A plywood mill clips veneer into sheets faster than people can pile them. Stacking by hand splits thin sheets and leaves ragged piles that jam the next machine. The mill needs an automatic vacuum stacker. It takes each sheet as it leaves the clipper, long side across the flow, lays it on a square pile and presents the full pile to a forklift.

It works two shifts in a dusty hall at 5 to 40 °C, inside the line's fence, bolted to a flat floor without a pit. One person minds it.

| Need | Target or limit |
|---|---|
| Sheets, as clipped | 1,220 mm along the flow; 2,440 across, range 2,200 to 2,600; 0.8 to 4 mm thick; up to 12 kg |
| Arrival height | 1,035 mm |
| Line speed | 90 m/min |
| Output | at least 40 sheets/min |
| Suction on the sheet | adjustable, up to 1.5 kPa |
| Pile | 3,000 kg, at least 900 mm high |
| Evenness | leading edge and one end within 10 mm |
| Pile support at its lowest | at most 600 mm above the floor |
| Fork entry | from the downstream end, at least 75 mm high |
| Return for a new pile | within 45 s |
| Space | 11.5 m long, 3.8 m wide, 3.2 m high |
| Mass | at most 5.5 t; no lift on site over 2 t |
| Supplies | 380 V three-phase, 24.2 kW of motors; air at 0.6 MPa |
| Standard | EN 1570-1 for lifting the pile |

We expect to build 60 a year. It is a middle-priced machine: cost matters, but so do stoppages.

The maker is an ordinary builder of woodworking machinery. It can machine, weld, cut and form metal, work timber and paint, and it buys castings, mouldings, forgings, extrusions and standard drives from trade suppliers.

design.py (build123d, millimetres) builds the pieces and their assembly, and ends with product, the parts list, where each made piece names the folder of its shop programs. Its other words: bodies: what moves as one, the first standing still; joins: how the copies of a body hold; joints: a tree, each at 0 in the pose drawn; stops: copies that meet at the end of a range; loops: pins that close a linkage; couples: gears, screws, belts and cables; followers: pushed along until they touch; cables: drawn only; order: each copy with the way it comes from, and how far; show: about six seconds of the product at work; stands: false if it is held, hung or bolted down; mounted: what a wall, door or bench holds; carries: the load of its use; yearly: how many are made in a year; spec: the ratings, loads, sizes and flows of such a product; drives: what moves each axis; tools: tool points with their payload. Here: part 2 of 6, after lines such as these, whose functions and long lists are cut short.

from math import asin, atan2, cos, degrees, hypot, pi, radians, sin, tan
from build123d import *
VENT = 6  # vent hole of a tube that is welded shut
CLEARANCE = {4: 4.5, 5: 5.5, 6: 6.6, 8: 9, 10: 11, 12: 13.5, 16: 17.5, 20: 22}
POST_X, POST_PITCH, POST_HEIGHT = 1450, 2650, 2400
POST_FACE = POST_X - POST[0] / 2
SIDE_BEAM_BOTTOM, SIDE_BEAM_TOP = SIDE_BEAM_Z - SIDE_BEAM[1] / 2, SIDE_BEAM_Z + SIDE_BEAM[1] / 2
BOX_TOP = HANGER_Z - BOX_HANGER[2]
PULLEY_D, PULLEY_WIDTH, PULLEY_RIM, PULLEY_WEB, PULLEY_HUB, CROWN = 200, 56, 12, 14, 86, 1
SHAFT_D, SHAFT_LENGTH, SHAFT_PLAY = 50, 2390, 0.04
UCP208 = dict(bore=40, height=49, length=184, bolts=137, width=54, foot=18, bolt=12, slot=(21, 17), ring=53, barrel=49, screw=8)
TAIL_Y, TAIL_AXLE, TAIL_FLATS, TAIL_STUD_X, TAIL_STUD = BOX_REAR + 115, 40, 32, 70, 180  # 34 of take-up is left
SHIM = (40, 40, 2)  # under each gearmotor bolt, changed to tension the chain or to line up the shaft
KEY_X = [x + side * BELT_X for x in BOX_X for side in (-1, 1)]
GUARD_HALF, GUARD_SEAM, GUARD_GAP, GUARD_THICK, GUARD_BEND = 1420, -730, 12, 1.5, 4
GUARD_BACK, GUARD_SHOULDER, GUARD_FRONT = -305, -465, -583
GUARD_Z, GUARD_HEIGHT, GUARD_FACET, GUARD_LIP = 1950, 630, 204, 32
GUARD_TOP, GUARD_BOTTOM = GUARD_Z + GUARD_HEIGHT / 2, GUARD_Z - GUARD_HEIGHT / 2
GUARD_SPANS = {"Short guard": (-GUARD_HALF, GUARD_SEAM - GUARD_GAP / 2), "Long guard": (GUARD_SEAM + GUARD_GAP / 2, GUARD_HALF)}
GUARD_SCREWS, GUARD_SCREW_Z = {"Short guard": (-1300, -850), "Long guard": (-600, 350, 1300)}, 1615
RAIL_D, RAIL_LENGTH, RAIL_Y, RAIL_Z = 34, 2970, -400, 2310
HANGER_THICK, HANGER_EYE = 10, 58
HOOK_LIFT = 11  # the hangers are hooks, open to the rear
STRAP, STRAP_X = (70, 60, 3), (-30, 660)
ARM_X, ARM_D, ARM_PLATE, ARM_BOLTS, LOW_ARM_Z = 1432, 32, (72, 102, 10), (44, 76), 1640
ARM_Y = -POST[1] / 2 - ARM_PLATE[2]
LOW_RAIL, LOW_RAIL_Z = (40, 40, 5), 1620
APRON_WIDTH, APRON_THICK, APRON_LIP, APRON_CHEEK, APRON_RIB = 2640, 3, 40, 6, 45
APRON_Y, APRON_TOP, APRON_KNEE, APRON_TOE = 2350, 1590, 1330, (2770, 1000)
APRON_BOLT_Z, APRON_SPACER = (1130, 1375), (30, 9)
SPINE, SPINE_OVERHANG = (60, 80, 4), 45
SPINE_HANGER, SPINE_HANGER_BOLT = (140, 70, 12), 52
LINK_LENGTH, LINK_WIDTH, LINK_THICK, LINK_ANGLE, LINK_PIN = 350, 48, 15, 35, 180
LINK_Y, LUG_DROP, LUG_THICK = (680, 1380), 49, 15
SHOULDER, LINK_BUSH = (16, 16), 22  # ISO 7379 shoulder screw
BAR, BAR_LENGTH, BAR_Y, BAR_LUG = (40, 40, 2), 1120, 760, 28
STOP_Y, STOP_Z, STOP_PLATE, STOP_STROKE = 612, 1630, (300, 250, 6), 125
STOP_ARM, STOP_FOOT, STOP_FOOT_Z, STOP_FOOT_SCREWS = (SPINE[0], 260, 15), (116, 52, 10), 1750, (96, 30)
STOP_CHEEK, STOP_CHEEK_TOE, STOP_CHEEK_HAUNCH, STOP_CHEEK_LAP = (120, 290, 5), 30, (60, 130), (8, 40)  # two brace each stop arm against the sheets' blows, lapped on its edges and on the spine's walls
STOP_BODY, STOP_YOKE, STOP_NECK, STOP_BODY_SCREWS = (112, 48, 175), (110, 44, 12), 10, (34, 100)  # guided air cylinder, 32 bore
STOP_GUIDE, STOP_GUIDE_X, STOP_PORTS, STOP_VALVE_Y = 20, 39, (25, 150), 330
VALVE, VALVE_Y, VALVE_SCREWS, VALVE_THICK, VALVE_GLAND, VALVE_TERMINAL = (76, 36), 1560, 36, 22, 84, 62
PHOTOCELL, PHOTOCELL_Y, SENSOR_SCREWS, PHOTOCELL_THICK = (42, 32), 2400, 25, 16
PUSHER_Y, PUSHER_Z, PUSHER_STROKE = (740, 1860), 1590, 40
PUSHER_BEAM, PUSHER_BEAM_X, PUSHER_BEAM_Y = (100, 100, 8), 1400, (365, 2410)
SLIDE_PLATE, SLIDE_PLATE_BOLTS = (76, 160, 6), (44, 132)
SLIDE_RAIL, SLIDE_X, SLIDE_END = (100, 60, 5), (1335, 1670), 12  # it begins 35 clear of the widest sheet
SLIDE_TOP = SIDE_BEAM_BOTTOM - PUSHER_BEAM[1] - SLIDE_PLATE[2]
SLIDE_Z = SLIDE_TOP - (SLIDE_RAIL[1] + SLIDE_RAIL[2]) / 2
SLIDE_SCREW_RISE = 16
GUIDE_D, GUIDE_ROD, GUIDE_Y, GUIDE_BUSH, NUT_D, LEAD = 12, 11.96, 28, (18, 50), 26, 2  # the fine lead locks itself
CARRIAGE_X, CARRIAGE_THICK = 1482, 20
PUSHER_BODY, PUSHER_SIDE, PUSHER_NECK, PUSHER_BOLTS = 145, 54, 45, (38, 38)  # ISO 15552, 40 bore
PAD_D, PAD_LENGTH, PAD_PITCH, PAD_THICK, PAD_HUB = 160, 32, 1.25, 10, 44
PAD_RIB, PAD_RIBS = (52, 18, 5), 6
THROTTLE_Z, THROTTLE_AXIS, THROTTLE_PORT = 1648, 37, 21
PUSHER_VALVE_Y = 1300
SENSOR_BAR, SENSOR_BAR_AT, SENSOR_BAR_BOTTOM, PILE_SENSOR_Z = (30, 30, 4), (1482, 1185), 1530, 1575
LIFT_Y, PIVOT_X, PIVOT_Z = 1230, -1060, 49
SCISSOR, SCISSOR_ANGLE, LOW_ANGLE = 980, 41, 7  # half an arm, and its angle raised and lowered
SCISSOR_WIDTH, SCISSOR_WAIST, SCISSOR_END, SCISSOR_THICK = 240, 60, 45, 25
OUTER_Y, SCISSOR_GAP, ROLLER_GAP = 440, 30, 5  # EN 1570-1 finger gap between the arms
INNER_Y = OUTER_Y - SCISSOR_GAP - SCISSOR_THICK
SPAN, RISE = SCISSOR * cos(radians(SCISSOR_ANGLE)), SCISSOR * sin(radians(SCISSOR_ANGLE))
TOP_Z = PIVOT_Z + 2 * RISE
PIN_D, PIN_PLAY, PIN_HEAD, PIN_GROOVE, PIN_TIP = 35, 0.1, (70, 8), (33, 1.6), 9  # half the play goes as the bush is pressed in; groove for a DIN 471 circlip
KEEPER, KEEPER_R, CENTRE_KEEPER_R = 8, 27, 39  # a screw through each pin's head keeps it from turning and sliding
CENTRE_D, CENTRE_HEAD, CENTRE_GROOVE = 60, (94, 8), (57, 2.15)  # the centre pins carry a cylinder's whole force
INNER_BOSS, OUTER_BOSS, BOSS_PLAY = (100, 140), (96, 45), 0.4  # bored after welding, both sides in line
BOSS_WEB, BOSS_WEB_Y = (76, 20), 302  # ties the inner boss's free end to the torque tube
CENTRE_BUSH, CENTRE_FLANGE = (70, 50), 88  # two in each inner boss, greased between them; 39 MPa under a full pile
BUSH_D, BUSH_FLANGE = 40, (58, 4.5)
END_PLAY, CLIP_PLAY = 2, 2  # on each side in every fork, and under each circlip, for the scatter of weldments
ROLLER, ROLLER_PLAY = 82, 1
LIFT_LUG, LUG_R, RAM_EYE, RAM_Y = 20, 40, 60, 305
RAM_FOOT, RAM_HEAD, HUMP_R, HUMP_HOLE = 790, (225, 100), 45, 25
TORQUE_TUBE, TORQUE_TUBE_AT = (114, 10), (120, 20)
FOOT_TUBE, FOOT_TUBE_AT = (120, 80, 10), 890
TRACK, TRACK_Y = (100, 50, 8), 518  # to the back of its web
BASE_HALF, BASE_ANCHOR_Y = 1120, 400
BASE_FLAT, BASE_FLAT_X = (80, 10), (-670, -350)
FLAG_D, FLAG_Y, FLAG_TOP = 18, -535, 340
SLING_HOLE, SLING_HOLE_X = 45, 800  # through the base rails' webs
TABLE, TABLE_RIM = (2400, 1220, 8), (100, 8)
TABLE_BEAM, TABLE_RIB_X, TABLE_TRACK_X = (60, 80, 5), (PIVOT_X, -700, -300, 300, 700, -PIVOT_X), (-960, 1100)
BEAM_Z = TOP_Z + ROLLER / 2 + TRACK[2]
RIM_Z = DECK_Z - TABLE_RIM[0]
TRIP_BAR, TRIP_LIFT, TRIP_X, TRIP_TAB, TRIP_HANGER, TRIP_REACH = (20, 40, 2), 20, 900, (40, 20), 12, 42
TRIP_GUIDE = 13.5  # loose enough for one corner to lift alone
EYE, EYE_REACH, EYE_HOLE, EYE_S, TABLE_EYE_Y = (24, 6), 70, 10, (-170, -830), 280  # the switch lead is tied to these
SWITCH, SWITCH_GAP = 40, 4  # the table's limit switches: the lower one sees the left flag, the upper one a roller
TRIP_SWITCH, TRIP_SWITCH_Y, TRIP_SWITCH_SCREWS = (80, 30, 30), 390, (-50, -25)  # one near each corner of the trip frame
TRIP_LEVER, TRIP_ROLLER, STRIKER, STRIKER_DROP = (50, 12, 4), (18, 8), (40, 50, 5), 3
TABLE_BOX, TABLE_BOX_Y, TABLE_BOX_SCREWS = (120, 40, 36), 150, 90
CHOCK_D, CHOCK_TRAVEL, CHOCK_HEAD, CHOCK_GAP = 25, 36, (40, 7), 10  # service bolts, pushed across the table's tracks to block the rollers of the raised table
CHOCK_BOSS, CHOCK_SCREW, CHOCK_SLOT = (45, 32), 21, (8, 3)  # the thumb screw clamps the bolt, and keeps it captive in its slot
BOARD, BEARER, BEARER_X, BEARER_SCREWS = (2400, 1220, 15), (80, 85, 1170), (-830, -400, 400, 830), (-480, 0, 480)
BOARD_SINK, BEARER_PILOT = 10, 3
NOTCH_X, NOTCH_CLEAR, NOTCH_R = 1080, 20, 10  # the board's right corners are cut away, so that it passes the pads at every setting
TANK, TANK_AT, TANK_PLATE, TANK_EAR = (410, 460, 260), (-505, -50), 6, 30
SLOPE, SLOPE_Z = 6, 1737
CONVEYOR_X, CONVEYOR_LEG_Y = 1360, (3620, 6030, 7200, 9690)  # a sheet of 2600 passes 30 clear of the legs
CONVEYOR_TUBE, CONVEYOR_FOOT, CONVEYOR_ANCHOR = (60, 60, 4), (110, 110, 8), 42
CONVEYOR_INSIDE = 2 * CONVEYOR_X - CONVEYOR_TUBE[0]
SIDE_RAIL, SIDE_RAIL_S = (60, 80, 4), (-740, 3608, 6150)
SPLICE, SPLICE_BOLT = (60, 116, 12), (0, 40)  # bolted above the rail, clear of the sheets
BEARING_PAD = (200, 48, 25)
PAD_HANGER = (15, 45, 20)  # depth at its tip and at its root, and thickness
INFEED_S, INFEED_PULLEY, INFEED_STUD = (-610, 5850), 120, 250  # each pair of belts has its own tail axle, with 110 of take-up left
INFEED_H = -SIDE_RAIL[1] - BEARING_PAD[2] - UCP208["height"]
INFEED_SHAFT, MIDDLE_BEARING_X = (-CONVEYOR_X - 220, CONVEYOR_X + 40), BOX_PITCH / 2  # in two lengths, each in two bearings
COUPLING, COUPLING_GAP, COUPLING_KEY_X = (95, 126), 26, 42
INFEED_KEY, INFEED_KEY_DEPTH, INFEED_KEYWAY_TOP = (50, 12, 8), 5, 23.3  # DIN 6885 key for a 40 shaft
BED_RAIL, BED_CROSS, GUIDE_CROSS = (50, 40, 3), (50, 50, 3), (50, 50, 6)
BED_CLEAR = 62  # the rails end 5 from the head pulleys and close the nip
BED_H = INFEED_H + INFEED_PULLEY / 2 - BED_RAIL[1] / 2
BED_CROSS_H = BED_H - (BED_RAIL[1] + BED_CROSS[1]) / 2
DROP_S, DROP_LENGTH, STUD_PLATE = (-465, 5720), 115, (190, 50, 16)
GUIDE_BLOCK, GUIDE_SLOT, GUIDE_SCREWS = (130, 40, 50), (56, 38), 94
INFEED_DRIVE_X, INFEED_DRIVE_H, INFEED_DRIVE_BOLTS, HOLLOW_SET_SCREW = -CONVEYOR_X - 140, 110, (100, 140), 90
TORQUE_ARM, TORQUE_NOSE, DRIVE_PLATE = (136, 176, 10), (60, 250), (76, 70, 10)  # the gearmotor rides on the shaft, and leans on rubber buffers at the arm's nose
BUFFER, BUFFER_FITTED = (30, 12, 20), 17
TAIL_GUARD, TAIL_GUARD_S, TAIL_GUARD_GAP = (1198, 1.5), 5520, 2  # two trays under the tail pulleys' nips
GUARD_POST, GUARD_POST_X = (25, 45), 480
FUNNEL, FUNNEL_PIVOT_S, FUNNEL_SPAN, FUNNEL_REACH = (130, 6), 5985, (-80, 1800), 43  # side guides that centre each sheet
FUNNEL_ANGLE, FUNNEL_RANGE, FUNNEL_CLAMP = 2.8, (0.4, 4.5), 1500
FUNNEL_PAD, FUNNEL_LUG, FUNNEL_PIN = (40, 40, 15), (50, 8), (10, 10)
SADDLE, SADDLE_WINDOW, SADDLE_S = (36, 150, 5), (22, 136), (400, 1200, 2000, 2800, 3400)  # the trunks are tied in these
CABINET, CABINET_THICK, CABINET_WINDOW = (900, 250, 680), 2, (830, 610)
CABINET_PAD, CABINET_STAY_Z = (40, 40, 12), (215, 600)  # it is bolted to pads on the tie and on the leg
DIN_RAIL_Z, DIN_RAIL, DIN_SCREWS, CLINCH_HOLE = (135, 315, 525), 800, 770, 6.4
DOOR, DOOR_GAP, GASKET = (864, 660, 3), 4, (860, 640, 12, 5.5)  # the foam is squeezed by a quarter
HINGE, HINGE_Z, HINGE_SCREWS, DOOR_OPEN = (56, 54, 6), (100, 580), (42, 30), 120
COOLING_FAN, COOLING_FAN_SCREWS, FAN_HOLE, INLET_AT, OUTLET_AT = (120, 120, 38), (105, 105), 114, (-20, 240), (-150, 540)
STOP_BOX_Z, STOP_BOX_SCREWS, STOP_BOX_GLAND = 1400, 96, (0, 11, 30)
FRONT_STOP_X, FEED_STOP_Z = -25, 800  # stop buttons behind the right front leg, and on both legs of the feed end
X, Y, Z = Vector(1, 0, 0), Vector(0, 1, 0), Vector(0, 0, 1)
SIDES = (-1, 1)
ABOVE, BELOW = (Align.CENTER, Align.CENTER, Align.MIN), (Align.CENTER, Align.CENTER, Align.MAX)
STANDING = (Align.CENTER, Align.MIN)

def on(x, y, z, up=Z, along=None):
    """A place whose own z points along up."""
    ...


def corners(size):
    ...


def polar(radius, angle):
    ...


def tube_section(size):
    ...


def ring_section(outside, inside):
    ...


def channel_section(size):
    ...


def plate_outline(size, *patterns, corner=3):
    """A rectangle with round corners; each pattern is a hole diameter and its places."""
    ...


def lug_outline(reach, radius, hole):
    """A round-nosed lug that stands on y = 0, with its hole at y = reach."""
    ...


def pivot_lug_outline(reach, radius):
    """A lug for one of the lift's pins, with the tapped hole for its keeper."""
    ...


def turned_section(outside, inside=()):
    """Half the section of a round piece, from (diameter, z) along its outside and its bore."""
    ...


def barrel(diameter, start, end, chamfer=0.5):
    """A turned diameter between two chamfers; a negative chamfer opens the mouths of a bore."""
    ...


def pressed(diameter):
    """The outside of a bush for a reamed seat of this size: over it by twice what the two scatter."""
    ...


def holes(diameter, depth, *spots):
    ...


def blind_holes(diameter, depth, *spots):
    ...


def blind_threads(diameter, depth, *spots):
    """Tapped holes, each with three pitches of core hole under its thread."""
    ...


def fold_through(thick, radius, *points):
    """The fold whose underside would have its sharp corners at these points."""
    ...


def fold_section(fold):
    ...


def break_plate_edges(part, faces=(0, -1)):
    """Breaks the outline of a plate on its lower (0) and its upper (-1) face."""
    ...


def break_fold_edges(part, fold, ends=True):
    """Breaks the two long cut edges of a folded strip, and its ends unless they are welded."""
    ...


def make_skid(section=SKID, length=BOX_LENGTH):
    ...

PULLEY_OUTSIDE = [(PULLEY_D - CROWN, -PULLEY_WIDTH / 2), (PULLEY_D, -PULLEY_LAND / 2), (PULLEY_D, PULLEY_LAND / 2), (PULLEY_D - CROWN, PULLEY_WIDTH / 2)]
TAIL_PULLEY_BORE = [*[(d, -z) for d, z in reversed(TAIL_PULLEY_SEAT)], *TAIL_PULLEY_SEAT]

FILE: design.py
# Guard and apron

GUARD_CORNERS = [(GUARD_BACK, GUARD_TOP), (GUARD_SHOULDER, GUARD_TOP), (GUARD_FRONT, GUARD_Z + GUARD_FACET / 2), (GUARD_FRONT, GUARD_Z - GUARD_FACET / 2), (GUARD_SHOULDER, GUARD_BOTTOM), (GUARD_BACK - GUARD_THICK, GUARD_BOTTOM)]
GUARD_FOLD = fold_through(GUARD_THICK, GUARD_BEND, *GUARD_CORNERS, (GUARD_BACK - GUARD_THICK, GUARD_BOTTOM - GUARD_LIP))


def make_long_guard(section="Long guard"):
    start, end = GUARD_SPANS[section]
    with BuildPart() as guard:
        extrude(fold_section(GUARD_FOLD), end - start - 2 * GUARD_THICK, Z)
        break_fold_edges(guard.part, GUARD_FOLD, ends=False)
        holes(CLEARANCE[6], GUARD_THICK, *[on(GUARD_BACK, GUARD_SCREW_Z, x - start - GUARD_THICK, X) for x in GUARD_SCREWS[section]])
    return guard.part


def make_short_guard():
    return make_long_guard("Short guard")


def make_guard_end():
    with BuildPart() as end:
        with BuildSketch() as outline:
            Polygon(*GUARD_CORNERS[:-1], (GUARD_BACK, GUARD_BOTTOM), align=None)
            fillet(outline.vertices(), GUARD_BEND + GUARD_THICK)
        extrude(amount=GUARD_THICK)
        break_plate_edges(end.part)
    return end.part


def make_guard_hanger():
    rise = RAIL_Z - GUARD_TOP
    with BuildPart() as hanger:
        with BuildSketch():
            Polygon((GUARD_SHOULDER - RAIL_Y + 8, -rise), (HANGER_EYE / 2, -rise), (HANGER_EYE / 2, 0), polar(HANGER_EYE / 2, 150), align=None)
            Circle(HANGER_EYE / 2)
            with Locations((0, -0.4 - HOOK_LIFT / 2)):
                SlotCenterToCenter(HOOK_LIFT, RAIL_D + 1, rotation=90, mode=Mode.SUBTRACT)
            with Locations((0, -0.4 - HOOK_LIFT)):
                Rectangle(HANGER_EYE, RAIL_D + 1, align=(Align.MIN, Align.CENTER), mode=Mode.SUBTRACT)
        extrude(amount=HANGER_THICK)
    return hanger.part


def make_hanger_strap():
    with BuildPart() as strap:
        extrude(plate_outline(STRAP), STRAP[2], Z)
    return strap.part


def make_guard_rail():
    with BuildPart() as rail:
        Cylinder(RAIL_D / 2, RAIL_LENGTH, align=ABOVE)
        holes(CLEARANCE[10], RAIL_D, *[on(-RAIL_D / 2, 0, RAIL_LENGTH / 2 + side * ARM_X, -X) for side in SIDES])
    return rail.part


def make_arm_plate():
    with BuildPart() as plate:
        extrude(plate_outline(ARM_PLATE, (CLEARANCE[8], corners(ARM_BOLTS))), ARM_PLATE[2], Z)
    return plate.part


def make_rail_arm():
    length = ARM_Y - RAIL_Y - RAIL_D / 2
    with BuildPart() as arm:
        Cylinder(ARM_D / 2, length, align=ABOVE)
        blind_threads(10, 20, Pos(0, 0, length))
    return arm.part


def make_low_arm():
    with BuildPart() as arm:
        extrude(tube_section(LOW_RAIL), ARM_Y - GUARD_BACK - LOW_RAIL[0], Z)
    return arm.part


def make_low_rail():
    half = ARM_X + LOW_RAIL[0] / 2
    with BuildPart() as rail:
        extrude(tube_section(LOW_RAIL), 2 * half, Z)
        holes(5, LOW_RAIL[2], *[on(-LOW_RAIL[0] / 2, GUARD_SCREW_Z - LOW_RAIL_Z, half + x, -X) for row in GUARD_SCREWS.values() for x in row])
    return rail.part


APRON_CORNERS = [(APRON_Y + APRON_LIP, APRON_TOP), (APRON_Y, APRON_TOP), (APRON_Y, APRON_KNEE), APRON_TOE, (APRON_TOE[0], APRON_TOE[1] - APRON_LIP)]
APRON_FOLD = fold_through(APRON_THICK, APRON_THICK, *APRON_CORNERS)
APRON_SPACER_LENGTH = POST_FACE - APRON_WIDTH / 2 - APRON_CHEEK


def make_apron():
    with BuildPart() as apron:
        extrude(fold_section(APRON_FOLD), APRON_WIDTH, Z)
        break_fold_edges(apron.part, APRON_FOLD, ends=False)
    return apron.part


def make_apron_cheek():
    back, low, high = APRON_Y + APRON_RIB, APRON_BOLT_Z[1] - APRON_RIB / 2, APRON_BOLT_Z[1] + APRON_RIB / 2
    with BuildPart() as cheek:
        with BuildSketch() as outline:
            Polygon(*APRON_CORNERS[1:4], (APRON_TOE[0], APRON_TOE[1] + 1.6 * APRON_RIB), (back + 20, low), (POST_PITCH + APRON_RIB, low), (POST_PITCH + APRON_RIB, high), (back, high), (back, APRON_TOP), align=None)
            fillet(outline.vertices(), APRON_THICK)
            with Locations(*[(POST_PITCH, z) for z in APRON_BOLT_Z]):
                Circle(CLEARANCE[10] / 2, mode=Mode.SUBTRACT)
        extrude(amount=APRON_CHEEK)
        break_plate_edges(cheek.part)
    return cheek.part


def make_apron_spacer():
    with BuildPart() as spacer:
        extrude(ring_section(APRON_SPACER[0], APRON_SPACER[0] - 2 * APRON_SPACER[1]), APRON_SPACER_LENGTH, Z)
    return spacer.part


# Knock-down gear


def make_spine(middle=False):
    face = SPINE[0] / 2
    with BuildPart() as spine:
        extrude(tube_section(SPINE), POST_PITCH + 2 * SPINE_OVERHANG, Z)
        holes(4, SPINE[2], *[on(-face, 0, SPINE_OVERHANG + VALVE_Y + side * VALVE_SCREWS / 2, -X) for side in SIDES])
        if middle:
            holes(4, SPINE[2], *[on(-face, 0, SPINE_OVERHANG + y + side * screws / 2, -X) for y, screws in ((PHOTOCELL_Y, SENSOR_SCREWS), (STOP_VALVE_Y, VALVE_SCREWS)) for side in SIDES])
    return spine.part


def make_middle_spine():
    return make_spine(middle=True)


def make_spine_hanger():
    with BuildPart() as hanger:
        extrude(plate_outline(SPINE_HANGER, (CLEARANCE[12], [(side * SPINE_HANGER_BOLT, 0) for side in SIDES])), SPINE_HANGER[2], Z)
    return hanger.part


def make_spine_lug():
    with BuildPart() as lug:
        extrude(lug_outline(LUG_DROP, LINK_WIDTH / 2, 12), LUG_THICK, Z)
    return lug.part


def make_bar_lug():
    with BuildPart() as lug:
        extrude(lug_outline(BAR_LUG, LINK_WIDTH / 2, 12), LUG_THICK, Z)
    return lug.part


def make_swing_link():
    with BuildPart() as link:
        with BuildSketch():
            with Locations((LINK_LENGTH / 2, 0)):
                SlotCenterToCenter(LINK_LENGTH, LINK_WIDTH)
        extrude(amount=LINK_THICK)
        holes(LINK_BUSH, LINK_THICK, Pos(0, 0, LINK_THICK), Pos(LINK_LENGTH, 0, LINK_THICK))
        holes(12, LINK_THICK, Pos(LINK_PIN, 0, LINK_THICK))
    return link.part


def bush_profile(outside, bore, length):
    # the bore is drawn as the fitter reams it again once the bush is pressed in
    return barrel(pressed(outside), 0, length), barrel(bore, 0, length, -0.3)


LINK_BUSH_PROFILE = bush_profile(LINK_BUSH, SHOULDER[0], SHOULDER[1] - 0.2)


def make_link_bush():
    with BuildPart() as bush:
        revolve(turned_section(*LINK_BUSH_PROFILE), Axis.Z)
    return bush.part


def make_knock_bar():
    with BuildPart() as bar:
        extrude(tube_section(BAR), BAR_LENGTH, Z)
    return bar.part


STOP_ARM_Z = BOX_TOP - SPINE[1] - STOP_ARM[1]
STOP_AXIS_Y = STOP_Y - STOP_PLATE[2] - 4 - STOP_BODY[1] / 2
STOP_BODY_Z = STOP_FOOT_Z + STOP_YOKE[2] + STOP_NECK
STOP_BODY_SEATS = [(x, STOP_BODY[2] / 2 + z) for x, z in corners(STOP_BODY_SCREWS)]
STOP_FOOT_Y = STOP_Y - STOP_PLATE[2] - STOP_FOOT[1] / 2
STOP_CHEEK_Y = STOP_AXIS_Y - STOP_BODY[1] / 2 - STOP_ARM[2] + STOP_CHEEK_LAP[0]
STOP_CHEEK_Z = BOX_TOP - SPINE[1] + STOP_CHEEK_LAP[1]


def make_stop_arm():
    with BuildPart() as arm:
        with BuildSketch():
            Rectangle(*STOP_ARM[:2], align=STANDING)
            with Locations(*[(x, STOP_BODY_Z + z - STOP_ARM_Z) for x, z in STOP_BODY_SEATS]):
                Circle(CLEARANCE[6] / 2, mode=Mode.SUBTRACT)
        extrude(amount=STOP_ARM[2])
    return arm.part


def make_stop_cheek():
    """Its haunch reaches back over the cylinder, and spreads the blows along the spine."""
    reach, height, thick = STOP_CHEEK
    (haunch, knee), lap = STOP_CHEEK_HAUNCH, STOP_CHEEK_LAP[1]
    with BuildPart() as cheek:
        with BuildSketch() as outline:
            Polygon((haunch, 0), (-reach, 0), (-reach, -lap), (-STOP_CHEEK_TOE, -height), (0, -height), (0, -knee), (haunch, -lap), align=None)
            fillet(outline.vertices(), thick)
        extrude(amount=thick)
    return cheek.part


def make_stop_plate():
    with BuildPart() as plate:
        extrude(plate_outline(STOP_PLATE, corner=15), STOP_PLATE[2], Z)
    return plate.part


def make_stop_foot():
    with BuildPart() as foot:
        extrude(plate_outline(STOP_FOOT, (CLEARANCE[6], [(x, y + STOP_AXIS_Y - STOP_FOOT_Y) for x, y in corners(STOP_FOOT_SCREWS)])), STOP_FOOT[2], Z)
    return foot.part


# End pushers

SLIDE_LENGTH = SLIDE_X[1] - SLIDE_X[0]
SLIDE_INSIDE = (SLIDE_RAIL[0] - 2 * SLIDE_RAIL[2], SLIDE_RAIL[1] - SLIDE_RAIL[2])
GUIDE_SPOTS = [(side * GUIDE_Y, 0) for side in SIDES]


def make_pusher_beam():
    with BuildPart() as beam:
        extrude(tube_section(PUSHER_BEAM), PUSHER_BEAM_Y[1] - PUSHER_BEAM_Y[0], Z)
        holes(8, PUSHER_BEAM[2], *[on(x, -PUSHER_BEAM[1] / 2, y + s - PUSHER_BEAM_Y[0], -Y) for y in PUSHER_Y for x, s in corners(SLIDE_PLATE_BOLTS)])
        holes(4, PUSHER_BEAM[2], *[on(PUSHER_BEAM[0] / 2, 0, PUSHER_VALVE_Y - PUSHER_BEAM_Y[0] + side * VALVE_SCREWS / 2, X) for side in SIDES])
    return beam.part


def make_sensor_bar():
    with BuildPart() as bar:
        extrude(tube_section(SENSOR_BAR), SIDE_BEAM_BOTTOM - SENSOR_BAR_BOTTOM, Z)
        holes(4, SENSOR_BAR[2], *[on(0, SENSOR_BAR[1] / 2, PILE_SENSOR_Z - SENSOR_BAR_BOTTOM + side * SENSOR_SCREWS / 2, Y) for side in SIDES])
    return bar.part


def make_slide_rail():
    with BuildPart() as rail:
        extrude(channel_section(SLIDE_RAIL), SLIDE_LENGTH, Z)
        holes(CLEARANCE[5], SLIDE_RAIL[2], *[on(side * SLIDE_RAIL[0] / 2, SLIDE_TOP - SLIDE_Z - SLIDE_SCREW_RISE, s, side * X) for side in SIDES for s in (SLIDE_END / 2, SLIDE_LENGTH - SLIDE_END / 2)])
    return rail.part


def make_slide_plate():
    with BuildPart() as plate:
        extrude(plate_outline(SLIDE_PLATE, (CLEARANCE[8], corners(SLIDE_PLATE_BOLTS))), SLIDE_PLATE[2], Z)
    return plate.part


def make_slide_end():
    with BuildPart() as end:
        extrude(plate_outline(SLIDE_INSIDE, (GUIDE_D, GUIDE_SPOTS), (GUIDE_BUSH[0], [(0, 0)])), SLIDE_END, Z)
        blind_threads(5, 10, *[on(side * SLIDE_INSIDE[0] / 2, SLIDE_SCREW_RISE, SLIDE_END / 2, side * X) for side in SIDES])
        holes(6, SLIDE_INSIDE[1] / 2, *[on(x, -SLIDE_INSIDE[1] / 2, SLIDE_END / 2, -Y) for x, y in GUIDE_SPOTS])
    return end.part


def make_carriage():
    drop, width = SLIDE_Z - PUSHER_Z, SLIDE_INSIDE[0] - 4
    with BuildPart() as carriage:
        with BuildSketch() as outline:
            Rectangle(width, SLIDE_INSIDE[1] - 4)
            with Locations((0, -drop - 30)):
                Rectangle(60, drop + 30, align=STANDING)
            fillet(outline.vertices(), 5)
        extrude(amount=CARRIAGE_THICK)
        holes(NUT_D, CARRIAGE_THICK, Pos(0, 0, CARRIAGE_THICK))
        holes(GUIDE_BUSH[0], CARRIAGE_THICK, *[Pos(x, y, CARRIAGE_THICK) for x, y in GUIDE_SPOTS])
        holes(CLEARANCE[6], CARRIAGE_THICK, *[Pos(x, y - drop, CARRIAGE_THICK) for x, y in corners(PUSHER_BOLTS)])
        holes(12, CARRIAGE_THICK, Pos(0, THROTTLE_Z - SLIDE_Z, CARRIAGE_THICK))
    return carriage.part


GUIDE_BUSH_PROFILE = bush_profile(GUIDE_BUSH[0], GUIDE_D, GUIDE_BUSH[1])
SCREW_BUSH_PROFILE = bush_profile(GUIDE_BUSH[0], GUIDE_D, SLIDE_END)


def make_guide_bush():
    with BuildPart() as bush:
        revolve(turned_section(*GUIDE_BUSH_PROFILE), Axis.Z)
    return bush.part


def make_screw_bush():
    with BuildPart() as bush:
        revolve(turned_section(*SCREW_BUSH_PROFILE), Axis.Z)
    return bush.part


PAD_OUTSIDE = [*barrel(PAD_D, 0, PAD_THICK, 2), (PAD_HUB, PAD_THICK), *barrel(PAD_HUB, 0, PAD_LENGTH, 1)[2:]]


def make_pusher_pad():
    with BuildPart() as pad:
        revolve(turned_section(PAD_OUTSIDE), Axis.Z)
        holes(12, PAD_LENGTH, Pos(0, 0, PAD_LENGTH))
    return pad.part


def make_pad_rib():
    reach, height, thick = PAD_RIB
    with BuildPart() as rib:
        with BuildSketch():
            Polygon((0, 0), (reach, 0), (reach, thick), (thick, height), (0, height), align=None)
        extrude(amount=thick)
    return rib.part


# Scissor lift

TRACK_EDGE = TRACK_Y - TRACK[1]
BASE_WIDTH = 2 * (TRACK_Y + TRACK[1])
TANK_BOLTS = [(x, TANK_AT[1] + side * (TANK[1] + TANK_EAR) / 2) for x in BASE_FLAT_X for side in SIDES]


def make_base_rail():
    with BuildPart() as rail:
        extrude(channel_section(TRACK), 2 * BASE_HALF, Z)
        holes(SLING_HOLE, TRACK[2], on(0, TRACK[2], BASE_HALF + SLING_HOLE_X, Y))
    return rail.part


def make_base_end():
    with BuildPart() as end:
        extrude(channel_section(TRACK), BASE_WIDTH, Z)
        holes(CLEARANCE[16], TRACK[0], *[on(TRACK[0] / 2, (TRACK[1] + TRACK[2]) / 2, BASE_WIDTH / 2 + side * BASE_ANCHOR_Y, X) for side in SIDES])
    return end.part


def make_base_flat():
    with BuildPart() as flat:
        extrude(plate_outline((BASE_FLAT[0], 2 * TRACK_EDGE), (8, [(0, y) for x, y in TANK_BOLTS[:2]]), corner=0), BASE_FLAT[1], Z)
    return flat.part


def make_base_lug():
    with BuildPart() as lug:
        extrude(pivot_lug_outline(BASE_HALF + PIVOT_X, LUG_R), LIFT_LUG, Z)
    return lug.part


def make_limit_flag():
    with BuildPart() as flag:
        Cylinder(FLAG_D / 2, FLAG_TOP - TRACK[0], align=ABOVE)
    return flag.part


def scissor_outline(hump):
    """A scissor arm, widest about its middle pivot; the inner arms rise to a hump beside the cylinders' heads."""
    nose = polar(SCISSOR_END, 85)
    waist, tip = (SCISSOR_WAIST, SCISSOR_WIDTH / 2), (SCISSOR + nose[0], nose[1])
    crest = [(520, 84), (RAM_HEAD[0] + 25, RAM_HEAD[1] + HUMP_R), (RAM_HEAD[0] - 45, RAM_HEAD[1] + HUMP_R)] if hump else []
    with BuildSketch() as outline:
        with BuildLine():
            FilletPolyline(tip, *crest, *([] if hump else [waist]), (-waist[0], waist[1]), (-tip[0], tip[1]), radius=120)
            ThreePointArc((-tip[0], tip[1]), (-SCISSOR - SCISSOR_END, 0), (-tip[0], -tip[1]))
            FilletPolyline((-tip[0], -tip[1]), (-waist[0], -waist[1]), (waist[0], -waist[1]), (tip[0], -tip[1]), radius=120)
            ThreePointArc((tip[0], -tip[1]), (SCISSOR + SCISSOR_END, 0), tip)
        make_face()
    return outline.sketch


def make_inner_arm():
    with BuildPart() as arm:
        extrude(scissor_outline(hump=True), SCISSOR_THICK, Z)
        break_plate_edges(arm.part)
        holes(BUSH_D, SCISSOR_THICK, Pos(-SCISSOR, 0, SCISSOR_THICK))
        holes(INNER_BOSS[0] + BOSS_PLAY, SCISSOR_THICK, Pos(0, 0, SCISSOR_THICK))
        holes(PIN_D, SCISSOR_THICK, Pos(SCISSOR, 0, SCISSOR_THICK))
        holes(KEEPER, SCISSOR_THICK, Pos(SCISSOR - KEEPER_R, 0, SCISSOR_THICK))
        holes(HUMP_HOLE, SCISSOR_THICK, Pos(*RAM_HEAD, SCISSOR_THICK))
    return arm.part


def make_outer_arm():
    with BuildPart() as arm:
        extrude(scissor_outline(hump=False), SCISSOR_THICK, Z)
        break_plate_edges(arm.part)
        holes(BUSH_D, SCISSOR_THICK, Pos(-SCISSOR, 0, SCISSOR_THICK))
        holes(OUTER_BOSS[0] + BOSS_PLAY, SCISSOR_THICK, Pos(0, 0, SCISSOR_THICK))
        holes(PIN_D, SCISSOR_THICK, Pos(SCISSOR, 0, SCISSOR_THICK))
        holes(KEEPER, SCISSOR_THICK, Pos(SCISSOR + KEEPER_R, 0, SCISSOR_THICK))
        holes(HUMP_HOLE, SCISSOR_THICK, Pos(RAM_FOOT, 0, SCISSOR_THICK))
    return arm.part


def make_torque_tube():
    with BuildPart() as tube:
        extrude(ring_section(TORQUE_TUBE[0], TORQUE_TUBE[0] - 2 * TORQUE_TUBE[1]), 2 * INNER_Y, Z)
        holes(VENT, 2 * TORQUE_TUBE[1], on(0, -TORQUE_TUBE[0] / 2, INNER_Y, -Y))
    return tube.part


def make_boss_web():
    reach = Vector(TORQUE_TUBE_AT).length
    with BuildPart() as web:
        with BuildSketch():
            Rectangle(reach, BOSS_WEB[0], align=(Align.MIN, Align.CENTER))
            Circle(INNER_BOSS[0] / 2, mode=Mode.SUBTRACT)
            with Locations((reach, 0)):
                Circle(TORQUE_TUBE[0] / 2, mode=Mode.SUBTRACT)
        extrude(amount=BOSS_WEB[1])
    return web.part


def make_foot_tube():
    with BuildPart() as tube:
        extrude(tube_section(FOOT_TUBE), 2 * OUTER_Y, Z)
        holes(VENT, FOOT_TUBE[2], on(0, -FOOT_TUBE[1] / 2, OUTER_Y, -Y))
    return tube.part


RAM_HEAD_REACH = Vector(RAM_HEAD) - Vector(TORQUE_TUBE_AT)


def make_ram_head_lug():
    with BuildPart() as lug:
        with BuildSketch():
            add(pivot_lug_outline(RAM_HEAD_REACH.length, HUMP_R))
            Circle(TORQUE_TUBE[0] / 2, mode=Mode.SUBTRACT)
            Rectangle(2 * HUMP_R, 2 * LUG_R, mode=Mode.SUBTRACT)
        extrude(amount=LIFT_LUG)
    return lug.part


def make_ram_foot_lug():
    with BuildPart() as lug:
        extrude(pivot_lug_outline(FOOT_TUBE_AT - FOOT_TUBE[0] / 2 - RAM_FOOT, LUG_R), LIFT_LUG, Z)
    return lug.part


def make_table_lug():
    with BuildPart() as lug:
        extrude(pivot_lug_outline(BEAM_Z - TOP_Z, LUG_R), LIFT_LUG, Z)
    return lug.part


def make_cable_eye():
    with BuildPart() as eye:
        extrude(lug_outline(EYE_REACH, EYE[0] / 2, EYE_HOLE), EYE[1], Z)
    return eye.part


BOSS_FACE = OUTER_Y - END_PLAY - BUSH_FLANGE[1]
ROLLER_Y = OUTER_Y + SCISSOR_THICK + ROLLER_GAP
GRIPS = {
    "Centre pin": OUTER_BOSS[1] + END_PLAY + INNER_BOSS[1] + 2 * BUSH_FLANGE[1],
    "Lower roller pin": ROLLER_Y + SCISSOR_THICK - OUTER_Y,
    "Upper roller pin": ROLLER_Y + SCISSOR_THICK - INNER_Y,
    "Pivot pin": 2 * LIFT_LUG + SCISSOR_THICK + BUSH_FLANGE[1] + 2 * END_PLAY,
    "Ram pin": 2 * LIFT_LUG + RAM_EYE + 2 * END_PLAY,
}


def pin_sizes(name):
    return (CENTRE_D, CENTRE_HEAD, CENTRE_GROOVE) if name == "Centre pin" else (PIN_D, PIN_HEAD, PIN_GROOVE)


def keeper_seat(name):
    return Pos(CENTRE_KEEPER_R if name == "Centre pin" else KEEPER_R, 0, pin_sizes(name)[1][1])


def pin_outside(name):
    diameter, (head, height), _ = pin_sizes(name)
    return [*barrel(diameter - PIN_PLAY, -GRIPS[name] - PIN_TIP, 1, 1)[:2], (diameter - PIN_PLAY, 0), (head, 0), *barrel(head, 0, height, 1)[2:]]


def pin_groove(name):
    diameter, width = pin_sizes(name)[2]
    start = -GRIPS[name] - (ROLLER_PLAY if name.endswith("roller pin") else CLIP_PLAY)
    return diameter, start, start - width


def make_centre_pin(name="Centre pin"):
    _, (head, height), (groove, width) = pin_sizes(name)
    with BuildPart() as pin:
        revolve(turned_section(pin_outside(name)), Axis.Z)
        extrude(Plane.XY.offset(pin_groove(name)[1]) * ring_section(head, groove), width, -Z, mode=Mode.SUBTRACT)
        holes(CLEARANCE[KEEPER], height, keeper_seat(name))
    return pin.part


HEAD_FLAT = SCISSOR - FOOT_TUBE_AT - FOOT_TUBE[0] / 2 - 2


def make_lower_roller_pin():
    with BuildPart() as pin:
        add(make_centre_pin("Lower roller pin"))
        split(bisect_by=Plane.YZ.offset(-HEAD_FLAT), keep=Keep.TOP)  # its head clears the foot tube
    return pin.part


def make_upper_roller_pin():
    return make_centre_pin("Upper roller pin")


def make_pivot_pin():
    return make_centre_pin("Pivot pin")


def make_ram_pin():
    return make_centre_pin("Ram pin")


def flanged_bush(seat, length, flange, bore):
    outside = [*barrel(pressed(seat), -length, 1, 1)[:2], (pressed(seat), 0), (flange, 0), *barrel(flange, 0, BUSH_FLANGE[1])[2:]]
    return outside, barrel(bore, -length, BUSH_FLANGE[1], -0.5)

SCISSOR_BUSH_PROFILE = flanged_bush(BUSH_D, SCISSOR_THICK, BUSH_FLANGE[0], PIN_D)
CENTRE_BUSH_PROFILE = flanged_bush(*CENTRE_BUSH, CENTRE_FLANGE, CENTRE_D)
INNER_BOSS_PROFILE = (barrel(INNER_BOSS[0], 0, INNER_BOSS[1], 1), barrel(CENTRE_BUSH[0], 0, INNER_BOSS[1], -0.5))
OUTER_BOSS_PROFILE = (barrel(OUTER_BOSS[0], 0, OUTER_BOSS[1], 1), barrel(CENTRE_D, 0, OUTER_BOSS[1], -0.5))
NIPPLE_AT = on(0, -INNER_BOSS[0] / 2, INNER_BOSS[1] / 2, -Y)
ROLLER_PROFILE = (barrel(ROLLER, 0, SCISSOR_THICK, 1), barrel(BUSH_D, 0, SCISSOR_THICK, -0.5))
BOSS_PROFILE = (barrel(BUSH_FLANGE[0], 0, OUTER_Y - INNER_Y), barrel(PIN_D, 0, OUTER_Y - INNER_Y, -0.5))


def make_scissor_bush():
    with BuildPart() as bush:
        revolve(turned_section(*SCISSOR_BUSH_PROFILE), Axis.Z)
    return bush.part


def make_centre_bush():
    with BuildPart() as bush:
        revolve(turned_section(*CENTRE_BUSH_PROFILE), Axis.Z)
    return bush.part


def make_inner_boss():
    with BuildPart() as boss:
        revolve(turned_section(*INNER_BOSS_PROFILE), Axis.Z)
        holes(6, INNER_BOSS[0] / 2, NIPPLE_AT)
    return boss.part


def make_outer_boss():
    with BuildPart() as boss:
        revolve(turned_section(*OUTER_BOSS_PROFILE), Axis.Z)
        blind_threads(KEEPER, 16, Pos(CENTRE_KEEPER_R, 0, OUTER_BOSS[1]))
    return boss.part


def make_roller():
    with BuildPart() as roller:
        revolve(turned_section(*ROLLER_PROFILE), Axis.Z)
    return roller.part


def make_roller_boss():
    with BuildPart() as boss:
        revolve(turned_section(*BOSS_PROFILE), Axis.Z)
    return boss.part


TABLE_INSIDE = (TABLE[0] - 2 * TABLE_RIM[1], TABLE[1] - 2 * TABLE_RIM[1])
TABLE_BEAM_Y = TRACK_Y - TABLE_BEAM[0] / 2
SWITCH_Z = RIM_Z + SWITCH_GAP + SWITCH / 2
ROLLER_X = PIVOT_X + 2 * SPAN
TRACK_Z = BEAM_Z - TRACK[0] / 2
TOP_SWITCH_X = round(ROLLER_X - ROLLER / 2 - SWITCH_GAP - SWITCH / 2)
CHOCK_X = round(ROLLER_X + ROLLER / 2 + CHOCK_GAP + CHOCK_D / 2)


def make_deck():
    with BuildPart() as deck:
        extrude(plate_outline(TABLE, corner=0), TABLE[2], Z)
        break_plate_edges(deck.part, faces=[-1])
    return deck.part


def make_long_rim():
    with BuildPart() as rim:
        Box(TABLE_RIM[1], TABLE_RIM[0], TABLE[0], align=ABOVE)
    return rim.part


def rim_holes(diameter, *places):
    holes(CLEARANCE[diameter], TABLE_RIM[1], *[on(TABLE_RIM[1] / 2, SWITCH_Z - RIM_Z - TABLE_RIM[0] / 2, TABLE_INSIDE[1] / 2 + y, X) for y in places])


def make_end_rim():
    with BuildPart() as rim:
        Box(TABLE_RIM[1], TABLE_RIM[0], TABLE_INSIDE[1], align=ABOVE)
        rim_holes(4, *[side * (TRIP_SWITCH_Y + s) for side in SIDES for s in TRIP_SWITCH_SCREWS])
    return rim.part


def make_left_end_rim():
    with BuildPart() as rim:
        add(make_end_rim())
        rim_holes(5, *[y + side * screws / 2 for y, screws in ((FLAG_Y, SENSOR_SCREWS), (TABLE_BOX_Y, TABLE_BOX_SCREWS)) for side in SIDES])
    return rim.part


def make_table_beam():
    with BuildPart() as beam:
        extrude(tube_section(TABLE_BEAM), 2 * (TABLE_BEAM[0] - PIVOT_X), Z)
    return beam.part


def make_table_rib():
    length = 2 * (TRACK_Y - TABLE_BEAM[0])
    with BuildPart() as rib:
        extrude(tube_section(TABLE_BEAM), length, Z)
        holes(VENT, TABLE_BEAM[2], on(0, -TABLE_BEAM[1] / 2, length / 2, -Y))
    return rib.part


def make_table_track():
    with BuildPart() as track:
        extrude(channel_section(TRACK), TABLE_TRACK_X[1] - TABLE_TRACK_X[0], Z)
        holes(CHOCK_BOSS[0], TRACK[2], on(0, 0, CHOCK_X - TABLE_TRACK_X[0], -Y))
        holes(CLEARANCE[5], TRACK[2], *[on(side * SENSOR_SCREWS / 2, 0, TOP_SWITCH_X - TABLE_TRACK_X[0], -Y) for side in SIDES])
    return track.part


CHOCK_BOSS_PROFILE = (barrel(CHOCK_BOSS[0] - BOSS_PLAY, 0, CHOCK_BOSS[1]), barrel(CHOCK_D, 0, CHOCK_BOSS[1], -0.5))
CHOCK_NECK = CHOCK_BOSS[1] + CHOCK_TRAVEL
CHOCK_OUTSIDE = [*barrel(CHOCK_D - PIN_PLAY, 1, CHOCK_NECK, 1)[:2], (CHOCK_D - PIN_PLAY, CHOCK_NECK), (CHOCK_HEAD[0], CHOCK_NECK), *barrel(CHOCK_HEAD[0], 0, CHOCK_NECK + CHOCK_HEAD[1], 1)[2:]]
CHOCK_SLOT_LENGTH, CHOCK_SLOT_Z = CHOCK_TRAVEL + 6, CHOCK_SCREW + CHOCK_TRAVEL / 2


def make_chock_boss():
    with BuildPart() as boss:
        revolve(turned_section(*CHOCK_BOSS_PROFILE), Axis.Z)
        holes(6, CHOCK_BOSS[0] / 2, on(CHOCK_BOSS[0] / 2, 0, CHOCK_SCREW, X))
    return boss.part


def make_service_bolt():
    with BuildPart() as bolt:
        revolve(turned_section(CHOCK_OUTSIDE), Axis.Z)
        with BuildSketch(Plane((CHOCK_D / 2 - CHOCK_SLOT[1], 0, CHOCK_SLOT_Z), x_dir=Z, z_dir=X)):
            SlotOverall(CHOCK_SLOT_LENGTH, CHOCK_SLOT[0])
        extrude(amount=CHOCK_SLOT[1], mode=Mode.SUBTRACT)
    return bolt.part


def make_striker():
    with BuildPart() as striker:
        extrude(plate_outline(STRIKER, corner=0), STRIKER[2], Z)
    return striker.part


def make_long_trip_bar():
    with BuildPart() as bar:
        extrude(tube_section(TRIP_BAR), TABLE[0], Z)
    return bar.part


def make_end_trip_bar():
    length = TABLE[1] - 2 * TRIP_BAR[0]
    with BuildPart() as bar:
        extrude(tube_section(TRIP_BAR), length, Z)
        holes(VENT, TRIP_BAR[2], on(0, -TRIP_BAR[1] / 2, length / 2, -Y))
    return bar.part


def make_trip_tab():
    with BuildPart() as tab:
        extrude(lug_outline(TRIP_REACH - TRIP_BAR[0], TRIP_TAB[0] / 2, TRIP_GUIDE), TRIP_TAB[1], Z)
    return tab.part


def make_trip_hanger():
    with BuildPart() as hanger:
        extrude(lug_outline(TRIP_REACH - TABLE_RIM[1], TRIP_TAB[0] / 2, 10), TRIP_HANGER, Z)
    return hanger.part


NOTCH_Y = [y - LIFT_Y - side * (PAD_D / 2 + NOTCH_CLEAR) for side, y in zip(SIDES, PUSHER_Y)]


def make_pile_board():
    with BuildPart() as board:
        Box(*BOARD, align=ABOVE)
        with BuildSketch():
            with Locations(*[(NOTCH_X + BOARD[1] / 2, y + side * BOARD[1] / 2) for side, y in zip(SIDES, NOTCH_Y)]):
                RectangleRounded(BOARD[1], BOARD[1], NOTCH_R)
        extrude(amount=BOARD[2], mode=Mode.SUBTRACT)
        with Locations(*[(x, y, BOARD[2]) for x in BEARER_X for y in BEARER_SCREWS]):
            CounterSinkHole(CLEARANCE[5] / 2, BOARD_SINK / 2, BOARD[2], 90)
    return board.part


def make_bearer():
    with BuildPart() as bearer:
        Box(*BEARER)
        blind_holes(BEARER_PILOT, 40, *[on(0, BEARER[1] / 2, s, Y) for s in BEARER_SCREWS])
    return bearer.part


# Infeed conveyor

LEG_TOPS = [SLOPE_Z - (y - CONVEYOR_LEG_Y[0]) * tan(radians(SLOPE)) - SIDE_RAIL[1] / cos(radians(SLOPE)) for y in CONVEYOR_LEG_Y]
BED_CROSS_S = [(y - CONVEYOR_LEG_Y[0] - BED_CROSS_H * sin(radians(SLOPE))) / cos(radians(SLOPE)) for y in CONVEYOR_LEG_Y]
STUD_PLATE_S = DROP_S[1] + GUIDE_CROSS[0] / 2
BED_S = (INFEED_S[0] + BED_CLEAR, round(BED_CROSS_S[2]), STUD_PLATE_S)


def make_conveyor_foot():
    with BuildPart() as foot:
        extrude(plate_outline(CONVEYOR_FOOT, (CLEARANCE[10], [(-CONVEYOR_ANCHOR, CONVEYOR_ANCHOR), (CONVEYOR_ANCHOR, -CONVEYOR_ANCHOR)]), (2 * VENT, [(0, 0)])), CONVEYOR_FOOT[2], Z)
    return foot.part


def make_first_leg(pair=0):
    length = LEG_TOPS[pair] - CONVEYOR_FOOT[2]
    with BuildPart() as leg:
        extrude(tube_section(CONVEYOR_TUBE), length + CONVEYOR_TUBE[1], Z)
        split(bisect_by=Plane((0, 0, length), z_dir=(0, sin(radians(SLOPE)), cos(radians(SLOPE)))), keep=Keep.BOTTOM)
    return leg.part


def make_second_leg():
    return make_first_leg(1)


def make_third_leg():
    return make_first_leg(2)


def make_fourth_leg():
    with BuildPart() as leg:
        add(make_first_leg(3))
        holes(5, CONVEYOR_TUBE[2], *[on(0, CONVEYOR_TUBE[1] / 2, FEED_STOP_Z - CONVEYOR_FOOT[2] + side * STOP_BOX_SCREWS / 2, Y) for side in SIDES])
    return leg.part


def make_cross_tie(length=CONVEYOR_INSIDE):
    with BuildPart() as tie:
        extrude(tube_section(CONVEYOR_TUBE), length, Z)
        holes(VENT, CONVEYOR_TUBE[2], on(0, -CONVEYOR_TUBE[1] / 2, length / 2, -Y))
    return tie.part


def make_cabinet_pad():
    with BuildPart() as pad:
        extrude(plate_outline(CABINET_PAD, (8, [(0, 0)])), CABINET_PAD[2], Z)
    return pad.part


def make_upper_tie():
    return make_cross_tie(CONVEYOR_LEG_Y[1] - CONVEYOR_LEG_Y[0] - CONVEYOR_TUBE[1])


def make_lower_tie():
    return make_cross_tie(CONVEYOR_LEG_Y[3] - CONVEYOR_LEG_Y[2] - CONVEYOR_TUBE[1])


def make_upper_side_rail():
    with BuildPart() as rail:
        extrude(tube_section(SIDE_RAIL), SIDE_RAIL_S[1] - SIDE_RAIL_S[0] - SPLICE[2], Z)
    return rail.part


def make_lower_side_rail():
    with BuildPart() as rail:
        extrude(tube_section(SIDE_RAIL), SIDE_RAIL_S[2] - SIDE_RAIL_S[1] - SPLICE[2], Z)
    return rail.part


def make_splice_plate():
    with BuildPart() as plate:
        extrude(plate_outline(SPLICE, (CLEARANCE[12], [SPLICE_BOLT])), SPLICE[2], Z)
    return plate.part


def make_bed_cross(size=BED_CROSS):
    with BuildPart() as cross:
        extrude(tube_section(size), CONVEYOR_INSIDE, Z)
        holes(VENT, size[2], on(0, -size[1] / 2, CONVEYOR_INSIDE / 2, -Y))
    return cross.part


def make_drop_cross():
    return make_bed_cross(GUIDE_CROSS)


def make_guide_cross():
    with BuildPart() as cross:
        add(make_drop_cross())
        holes(6, GUIDE_CROSS[2], *[on(0, -GUIDE_CROSS[1] / 2, CONVEYOR_INSIDE / 2 + x + side * GUIDE_SCREWS / 2, -Y) for x in KEY_X for side in SIDES])
    return cross.part


def make_drop_post():
    with BuildPart() as post:
        extrude(tube_section(CONVEYOR_TUBE), DROP_LENGTH, Z)
    return post.part


def make_upper_bed_rail():
    with BuildPart() as rail:
        extrude(tube_section(BED_RAIL), BED_S[1] - BED_S[0] - 1, Z)
    return rail.part


def make_lower_bed_rail():
    with BuildPart() as rail:
        extrude(tube_section(BED_RAIL), BED_S[2] - BED_S[1], Z)
    return rail.part


def make_bearing_pad():
    with BuildPart() as pad:
        extrude(plate_outline(BEARING_PAD, (UCP208["bolt"], [(side * UCP208["bolts"] / 2, 0) for side in SIDES])), BEARING_PAD[2], Z)
    return pad.part


CROSS_UNDERSIDE = BED_CROSS_H - BED_CROSS[1] / 2
MIDDLE_PAD_H = INFEED_H - UCP208["height"] - SHIM[2] - BEARING_PAD[2]


def make_pad_hanger():
    (near, far), tip = [DROP_S[0] + side * GUIDE_CROSS[0] / 2 for side in SIDES], INFEED_S[0] - BEARING_PAD[0] / 2
    with BuildPart() as hanger:
        with BuildSketch():
            Polygon((far, CROSS_UNDERSIDE), (near, CROSS_UNDERSIDE), (near, MIDDLE_PAD_H), (tip, MIDDLE_PAD_H), (tip, MIDDLE_PAD_H - PAD_HANGER[0]), (far, MIDDLE_PAD_H - PAD_HANGER[1]), align=None)
        extrude(amount=PAD_HANGER[2])
    return hanger.part


def make_stud_plate():
    with BuildPart() as plate:
        extrude(plate_outline(STUD_PLATE, (16, [(side * TAIL_STUD_X, 0) for side in SIDES])), STUD_PLATE[2], Z)
    return plate.part


def make_trunk_saddle():
    with BuildPart() as saddle:
        with BuildSketch():
            RectangleRounded(*SADDLE[:2], 6)
            RectangleRounded(*SADDLE_WINDOW, 6, mode=Mode.SUBTRACT)
        extrude(amount=SADDLE[2])
    return saddle.part


TORQUE_ARM_H = INFEED_H + INFEED_DRIVE_H
DRIVE_PLATE_X, DRIVE_PLATE_H = -CONVEYOR_X - SIDE_RAIL[0] / 2 - DRIVE_PLATE[0] / 2, TORQUE_ARM_H - BUFFER_FITTED - DRIVE_PLATE[2]


def make_drive_plate():
    with BuildPart() as plate:
        extrude(plate_outline(DRIVE_PLATE, (10, [(INFEED_DRIVE_X + TORQUE_NOSE[0] - DRIVE_PLATE_X, 0)])), DRIVE_PLATE[2], Z)
    return plate.part


def make_torque_arm():
    (a, b), (x, s), nose = [size / 2 for size in TORQUE_ARM[:2]], TORQUE_NOSE, BUFFER[0] / 2 + 5
    with BuildPart() as arm:
        with BuildSketch() as outline:
            Polygon((-a, -b), (a, -b), (a, b), (x + nose, s + nose), (x - nose - 10, s + nose), (-a, b), align=None)
            fillet(outline.vertices(), 10)
            with Locations(*corners(INFEED_DRIVE_BOLTS)):
                Circle(CLEARANCE[10] / 2, mode=Mode.SUBTRACT)
            with Locations(TORQUE_NOSE):
                Circle(BUFFER[1] / 2 + 3, mode=Mode.SUBTRACT)
        extrude(amount=TORQUE_ARM[2])
        break_plate_edges(arm.part)
    return arm.part


INFEED_KEY_X = {-1: [INFEED_DRIVE_X, *KEY_X[:4], -COUPLING_KEY_X], 1: [COUPLING_KEY_X, *KEY_X[4:]]}


def make_infeed_shaft(side=-1):
    with BuildPart() as shaft:
        with Locations(on(side * COUPLING_GAP / 2, 0, 0, side * X)):
            Cylinder((UCP208["bore"] - SHAFT_PLAY) / 2, abs(INFEED_SHAFT[side > 0]) - COUPLING_GAP / 2, align=ABOVE)
        with BuildSketch(Plane.XY.offset(UCP208["bore"] / 2 - INFEED_KEY_DEPTH)):
            with Locations(*[(x, 0) for x in INFEED_KEY_X[side]]):
                SlotOverall(*INFEED_KEY[:2])
        extrude(amount=INFEED_KEY_DEPTH, mode=Mode.SUBTRACT)
    return shaft.part


def make_second_shaft():
    return make_infeed_shaft(1)


INFEED_PULLEY_OUTSIDE = [(d - PULLEY_D + INFEED_PULLEY, z) for d, z in PULLEY_OUTSIDE]
INFEED_PULLEY_BORE = barrel(UCP208["bore"], -PULLEY_WIDTH / 2, PULLEY_WIDTH / 2, -1)
INFEED_SCREW_SINK = 20


def make_infeed_pulley():
    with BuildPart() as pulley:
        revolve(turned_section(INFEED_PULLEY_OUTSIDE, INFEED_PULLEY_BORE), Axis.Z)
        Box(INFEED_KEYWAY_TOP, INFEED_KEY[1], PULLEY_WIDTH, align=(Align.MIN, Align.CENTER, Align.CENTER), mode=Mode.SUBTRACT)
        holes(8, INFEED_PULLEY / 2, on(INFEED_PULLEY / 2, 0, 0, X))
        blind_holes(CLEARANCE[8], INFEED_SCREW_SINK, on(INFEED_PULLEY / 2, 0, 0, X))
    return pulley.part


def make_infeed_idler():
    with BuildPart() as pulley:
        revolve(turned_section(INFEED_PULLEY_OUTSIDE, TAIL_PULLEY_BORE), Axis.Z)
    return pulley.part


TRAY_H, TRAY_END = CROSS_UNDERSIDE - GUARD_POST[1] - TAIL_GUARD[1], round(BED_CROSS_S[3] + BED_CROSS[0] / 2) + 4
TRAY_FOLD = fold_through(TAIL_GUARD[1], TAIL_GUARD[1], (TAIL_GUARD_S, TRAY_H - 20), (TAIL_GUARD_S, TRAY_H), (TRAY_END, TRAY_H), (TRAY_END, BED_CROSS_H))
TRAY_POSTS = [(side * GUARD_POST_X, s) for side in SIDES for s in (DROP_S[1], round(BED_CROSS_S[3]))]


def make_tail_guard():
    with BuildPart() as tray:
        extrude(fold_section(TRAY_FOLD), TAIL_GUARD[0], Z)
        break_fold_edges(tray.part, TRAY_FOLD)
        holes(CLEARANCE[10], TAIL_GUARD[1], *[on(s, TRAY_H, TAIL_GUARD[0] / 2 + x, -Y) for x, s in TRAY_POSTS])
    return tray.part


def make_tail_cheek():
    low, high, near, far = CROSS_UNDERSIDE - 3, BED_H + BED_RAIL[1] / 2 - 6, STUD_PLATE_S + 4, round(BED_CROSS_S[3] - BED_CROSS[0] / 2) - 4
    with BuildPart() as cheek:
        with BuildSketch():
            Polygon((TAIL_GUARD_S + 3, TRAY_H), (TRAY_END, TRAY_H), (TRAY_END, low), (far, low), (far, high), (near, high), (near, low), (TAIL_GUARD_S + 3, low), align=None)
        extrude(amount=TAIL_GUARD[1])
        break_plate_edges(cheek.part)
    return cheek.part


def make_guard_post():
    with BuildPart() as post:
        Cylinder(GUARD_POST[0] / 2, GUARD_POST[1], align=ABOVE)
        blind_threads(8, 16, Pos(0, 0, GUARD_POST[1]))
    return post.part


def make_side_guide():
    return make_skid(FUNNEL, FUNNEL_SPAN[1] - FUNNEL_SPAN[0])


def make_guide_pad():
    with BuildPart() as pad:
        extrude(plate_outline(FUNNEL_PAD, (8, [(0, 0)])), FUNNEL_PAD[2], Z)
    return pad.part


def make_guide_lug():
    with BuildPart() as lug:
        extrude(lug_outline(FUNNEL_REACH - FUNNEL[1], FUNNEL_LUG[0] / 2, FUNNEL_PIN[0] + 0.3), FUNNEL_LUG[1], Z)
    return lug.part


def make_guide_arm():
    """Its slot is an arc about the guide's pivot, which lies at the origin."""
    root, tip = FUNNEL_REACH - FUNNEL[1], round(polar(FUNNEL_CLAMP, 90 + FUNNEL_RANGE[1])[0]) - 20
    with BuildPart() as arm:
        with BuildSketch() as outline:
            with Locations((root, FUNNEL_CLAMP - 2)):
                Rectangle(root - tip, FUNNEL_LUG[0], align=(Align.MAX, Align.CENTER))
            fillet(outline.vertices().group_by(Axis.X)[0], 12)
            SlotArc(Edge.make_circle(FUNNEL_CLAMP, start_angle=90 + FUNNEL_RANGE[0], end_angle=90 + FUNNEL_RANGE[1]), CLEARANCE[8], mode=Mode.SUBTRACT)
        extrude(amount=FUNNEL_LUG[1])
    return arm.part


def make_belt_guide():
    with BuildPart() as guide:
        Box(*GUIDE_BLOCK, align=BELOW)
        Box(GUIDE_SLOT[0], GUIDE_BLOCK[1], GUIDE_SLOT[1], align=BELOW, mode=Mode.SUBTRACT)
        holes(CLEARANCE[6], GUIDE_BLOCK[2], *[Pos(side * GUIDE_SCREWS / 2, 0, 0) for side in SIDES])
    return guide.part


# Control cabinet

CABINET_HALF, CABINET_BACK = CABINET[0] / 2, CABINET[1] / 2
CABINET_FRONT = CABINET_THICK - CABINET_BACK
CABINET_FOLD = fold_through(CABINET_THICK, CABINET_THICK, (CABINET_HALF, CABINET_FRONT), (CABINET_HALF, CABINET_BACK), (-CABINET_HALF, CABINET_BACK), (-CABINET_HALF, CABINET_FRONT))
DOOR_FACE = -CABINET_BACK - DOOR_GAP - DOOR[2]
HINGE_AXIS = (CABINET_HALF + HINGE[2], DOOR_FACE - HINGE[2])
RAIL_NUTS = [on(side * DIN_SCREWS / 2, CABINET_BACK, z, Y) for side in SIDES for z in DIN_RAIL_Z]
HINGE_NUTS = [on(CABINET_HALF, HINGE_AXIS[1] + HINGE_SCREWS[0], z + side * HINGE_SCREWS[1] / 2, X) for z in HINGE_Z for side in SIDES]
INLET = on(CABINET_HALF, *INLET_AT, X)

MODULES = {
    "Isolator": (70, 100, 80),
    "Terminal strip": (640, 60, 50),
    "Inverter": (80, 140, 160),
    "Contactor": (55, 122, 120),
    "Power supply": (50, 120, 115),
    "Controller": (110, 100, 80),
    "Safety relay": (22.5, 100, 115),
    "Main breaker": (54, 85, 75),
    "Drive breaker": (54, 85, 75),
    "Control breaker": (36, 85, 75),
    "Motor starter": (45, 154, 135),
}
MODULE_ROWS = (["Terminal strip"], ["Contactor", "Contactor", "Inverter", "Inverter", "Power supply", "Controller", "Safety relay", "Safety relay"], ["Isolator", "Main breaker", "Control breaker", "Drive breaker", *["Motor starter"] * 9])
MODULE_GAPS = (20, 30, 10)
ISOLATOR_AT = (-sum(MODULES[name][0] + MODULE_GAPS[2] for name in MODULE_ROWS[2][1:]) / 2, DIN_RAIL_Z[2])
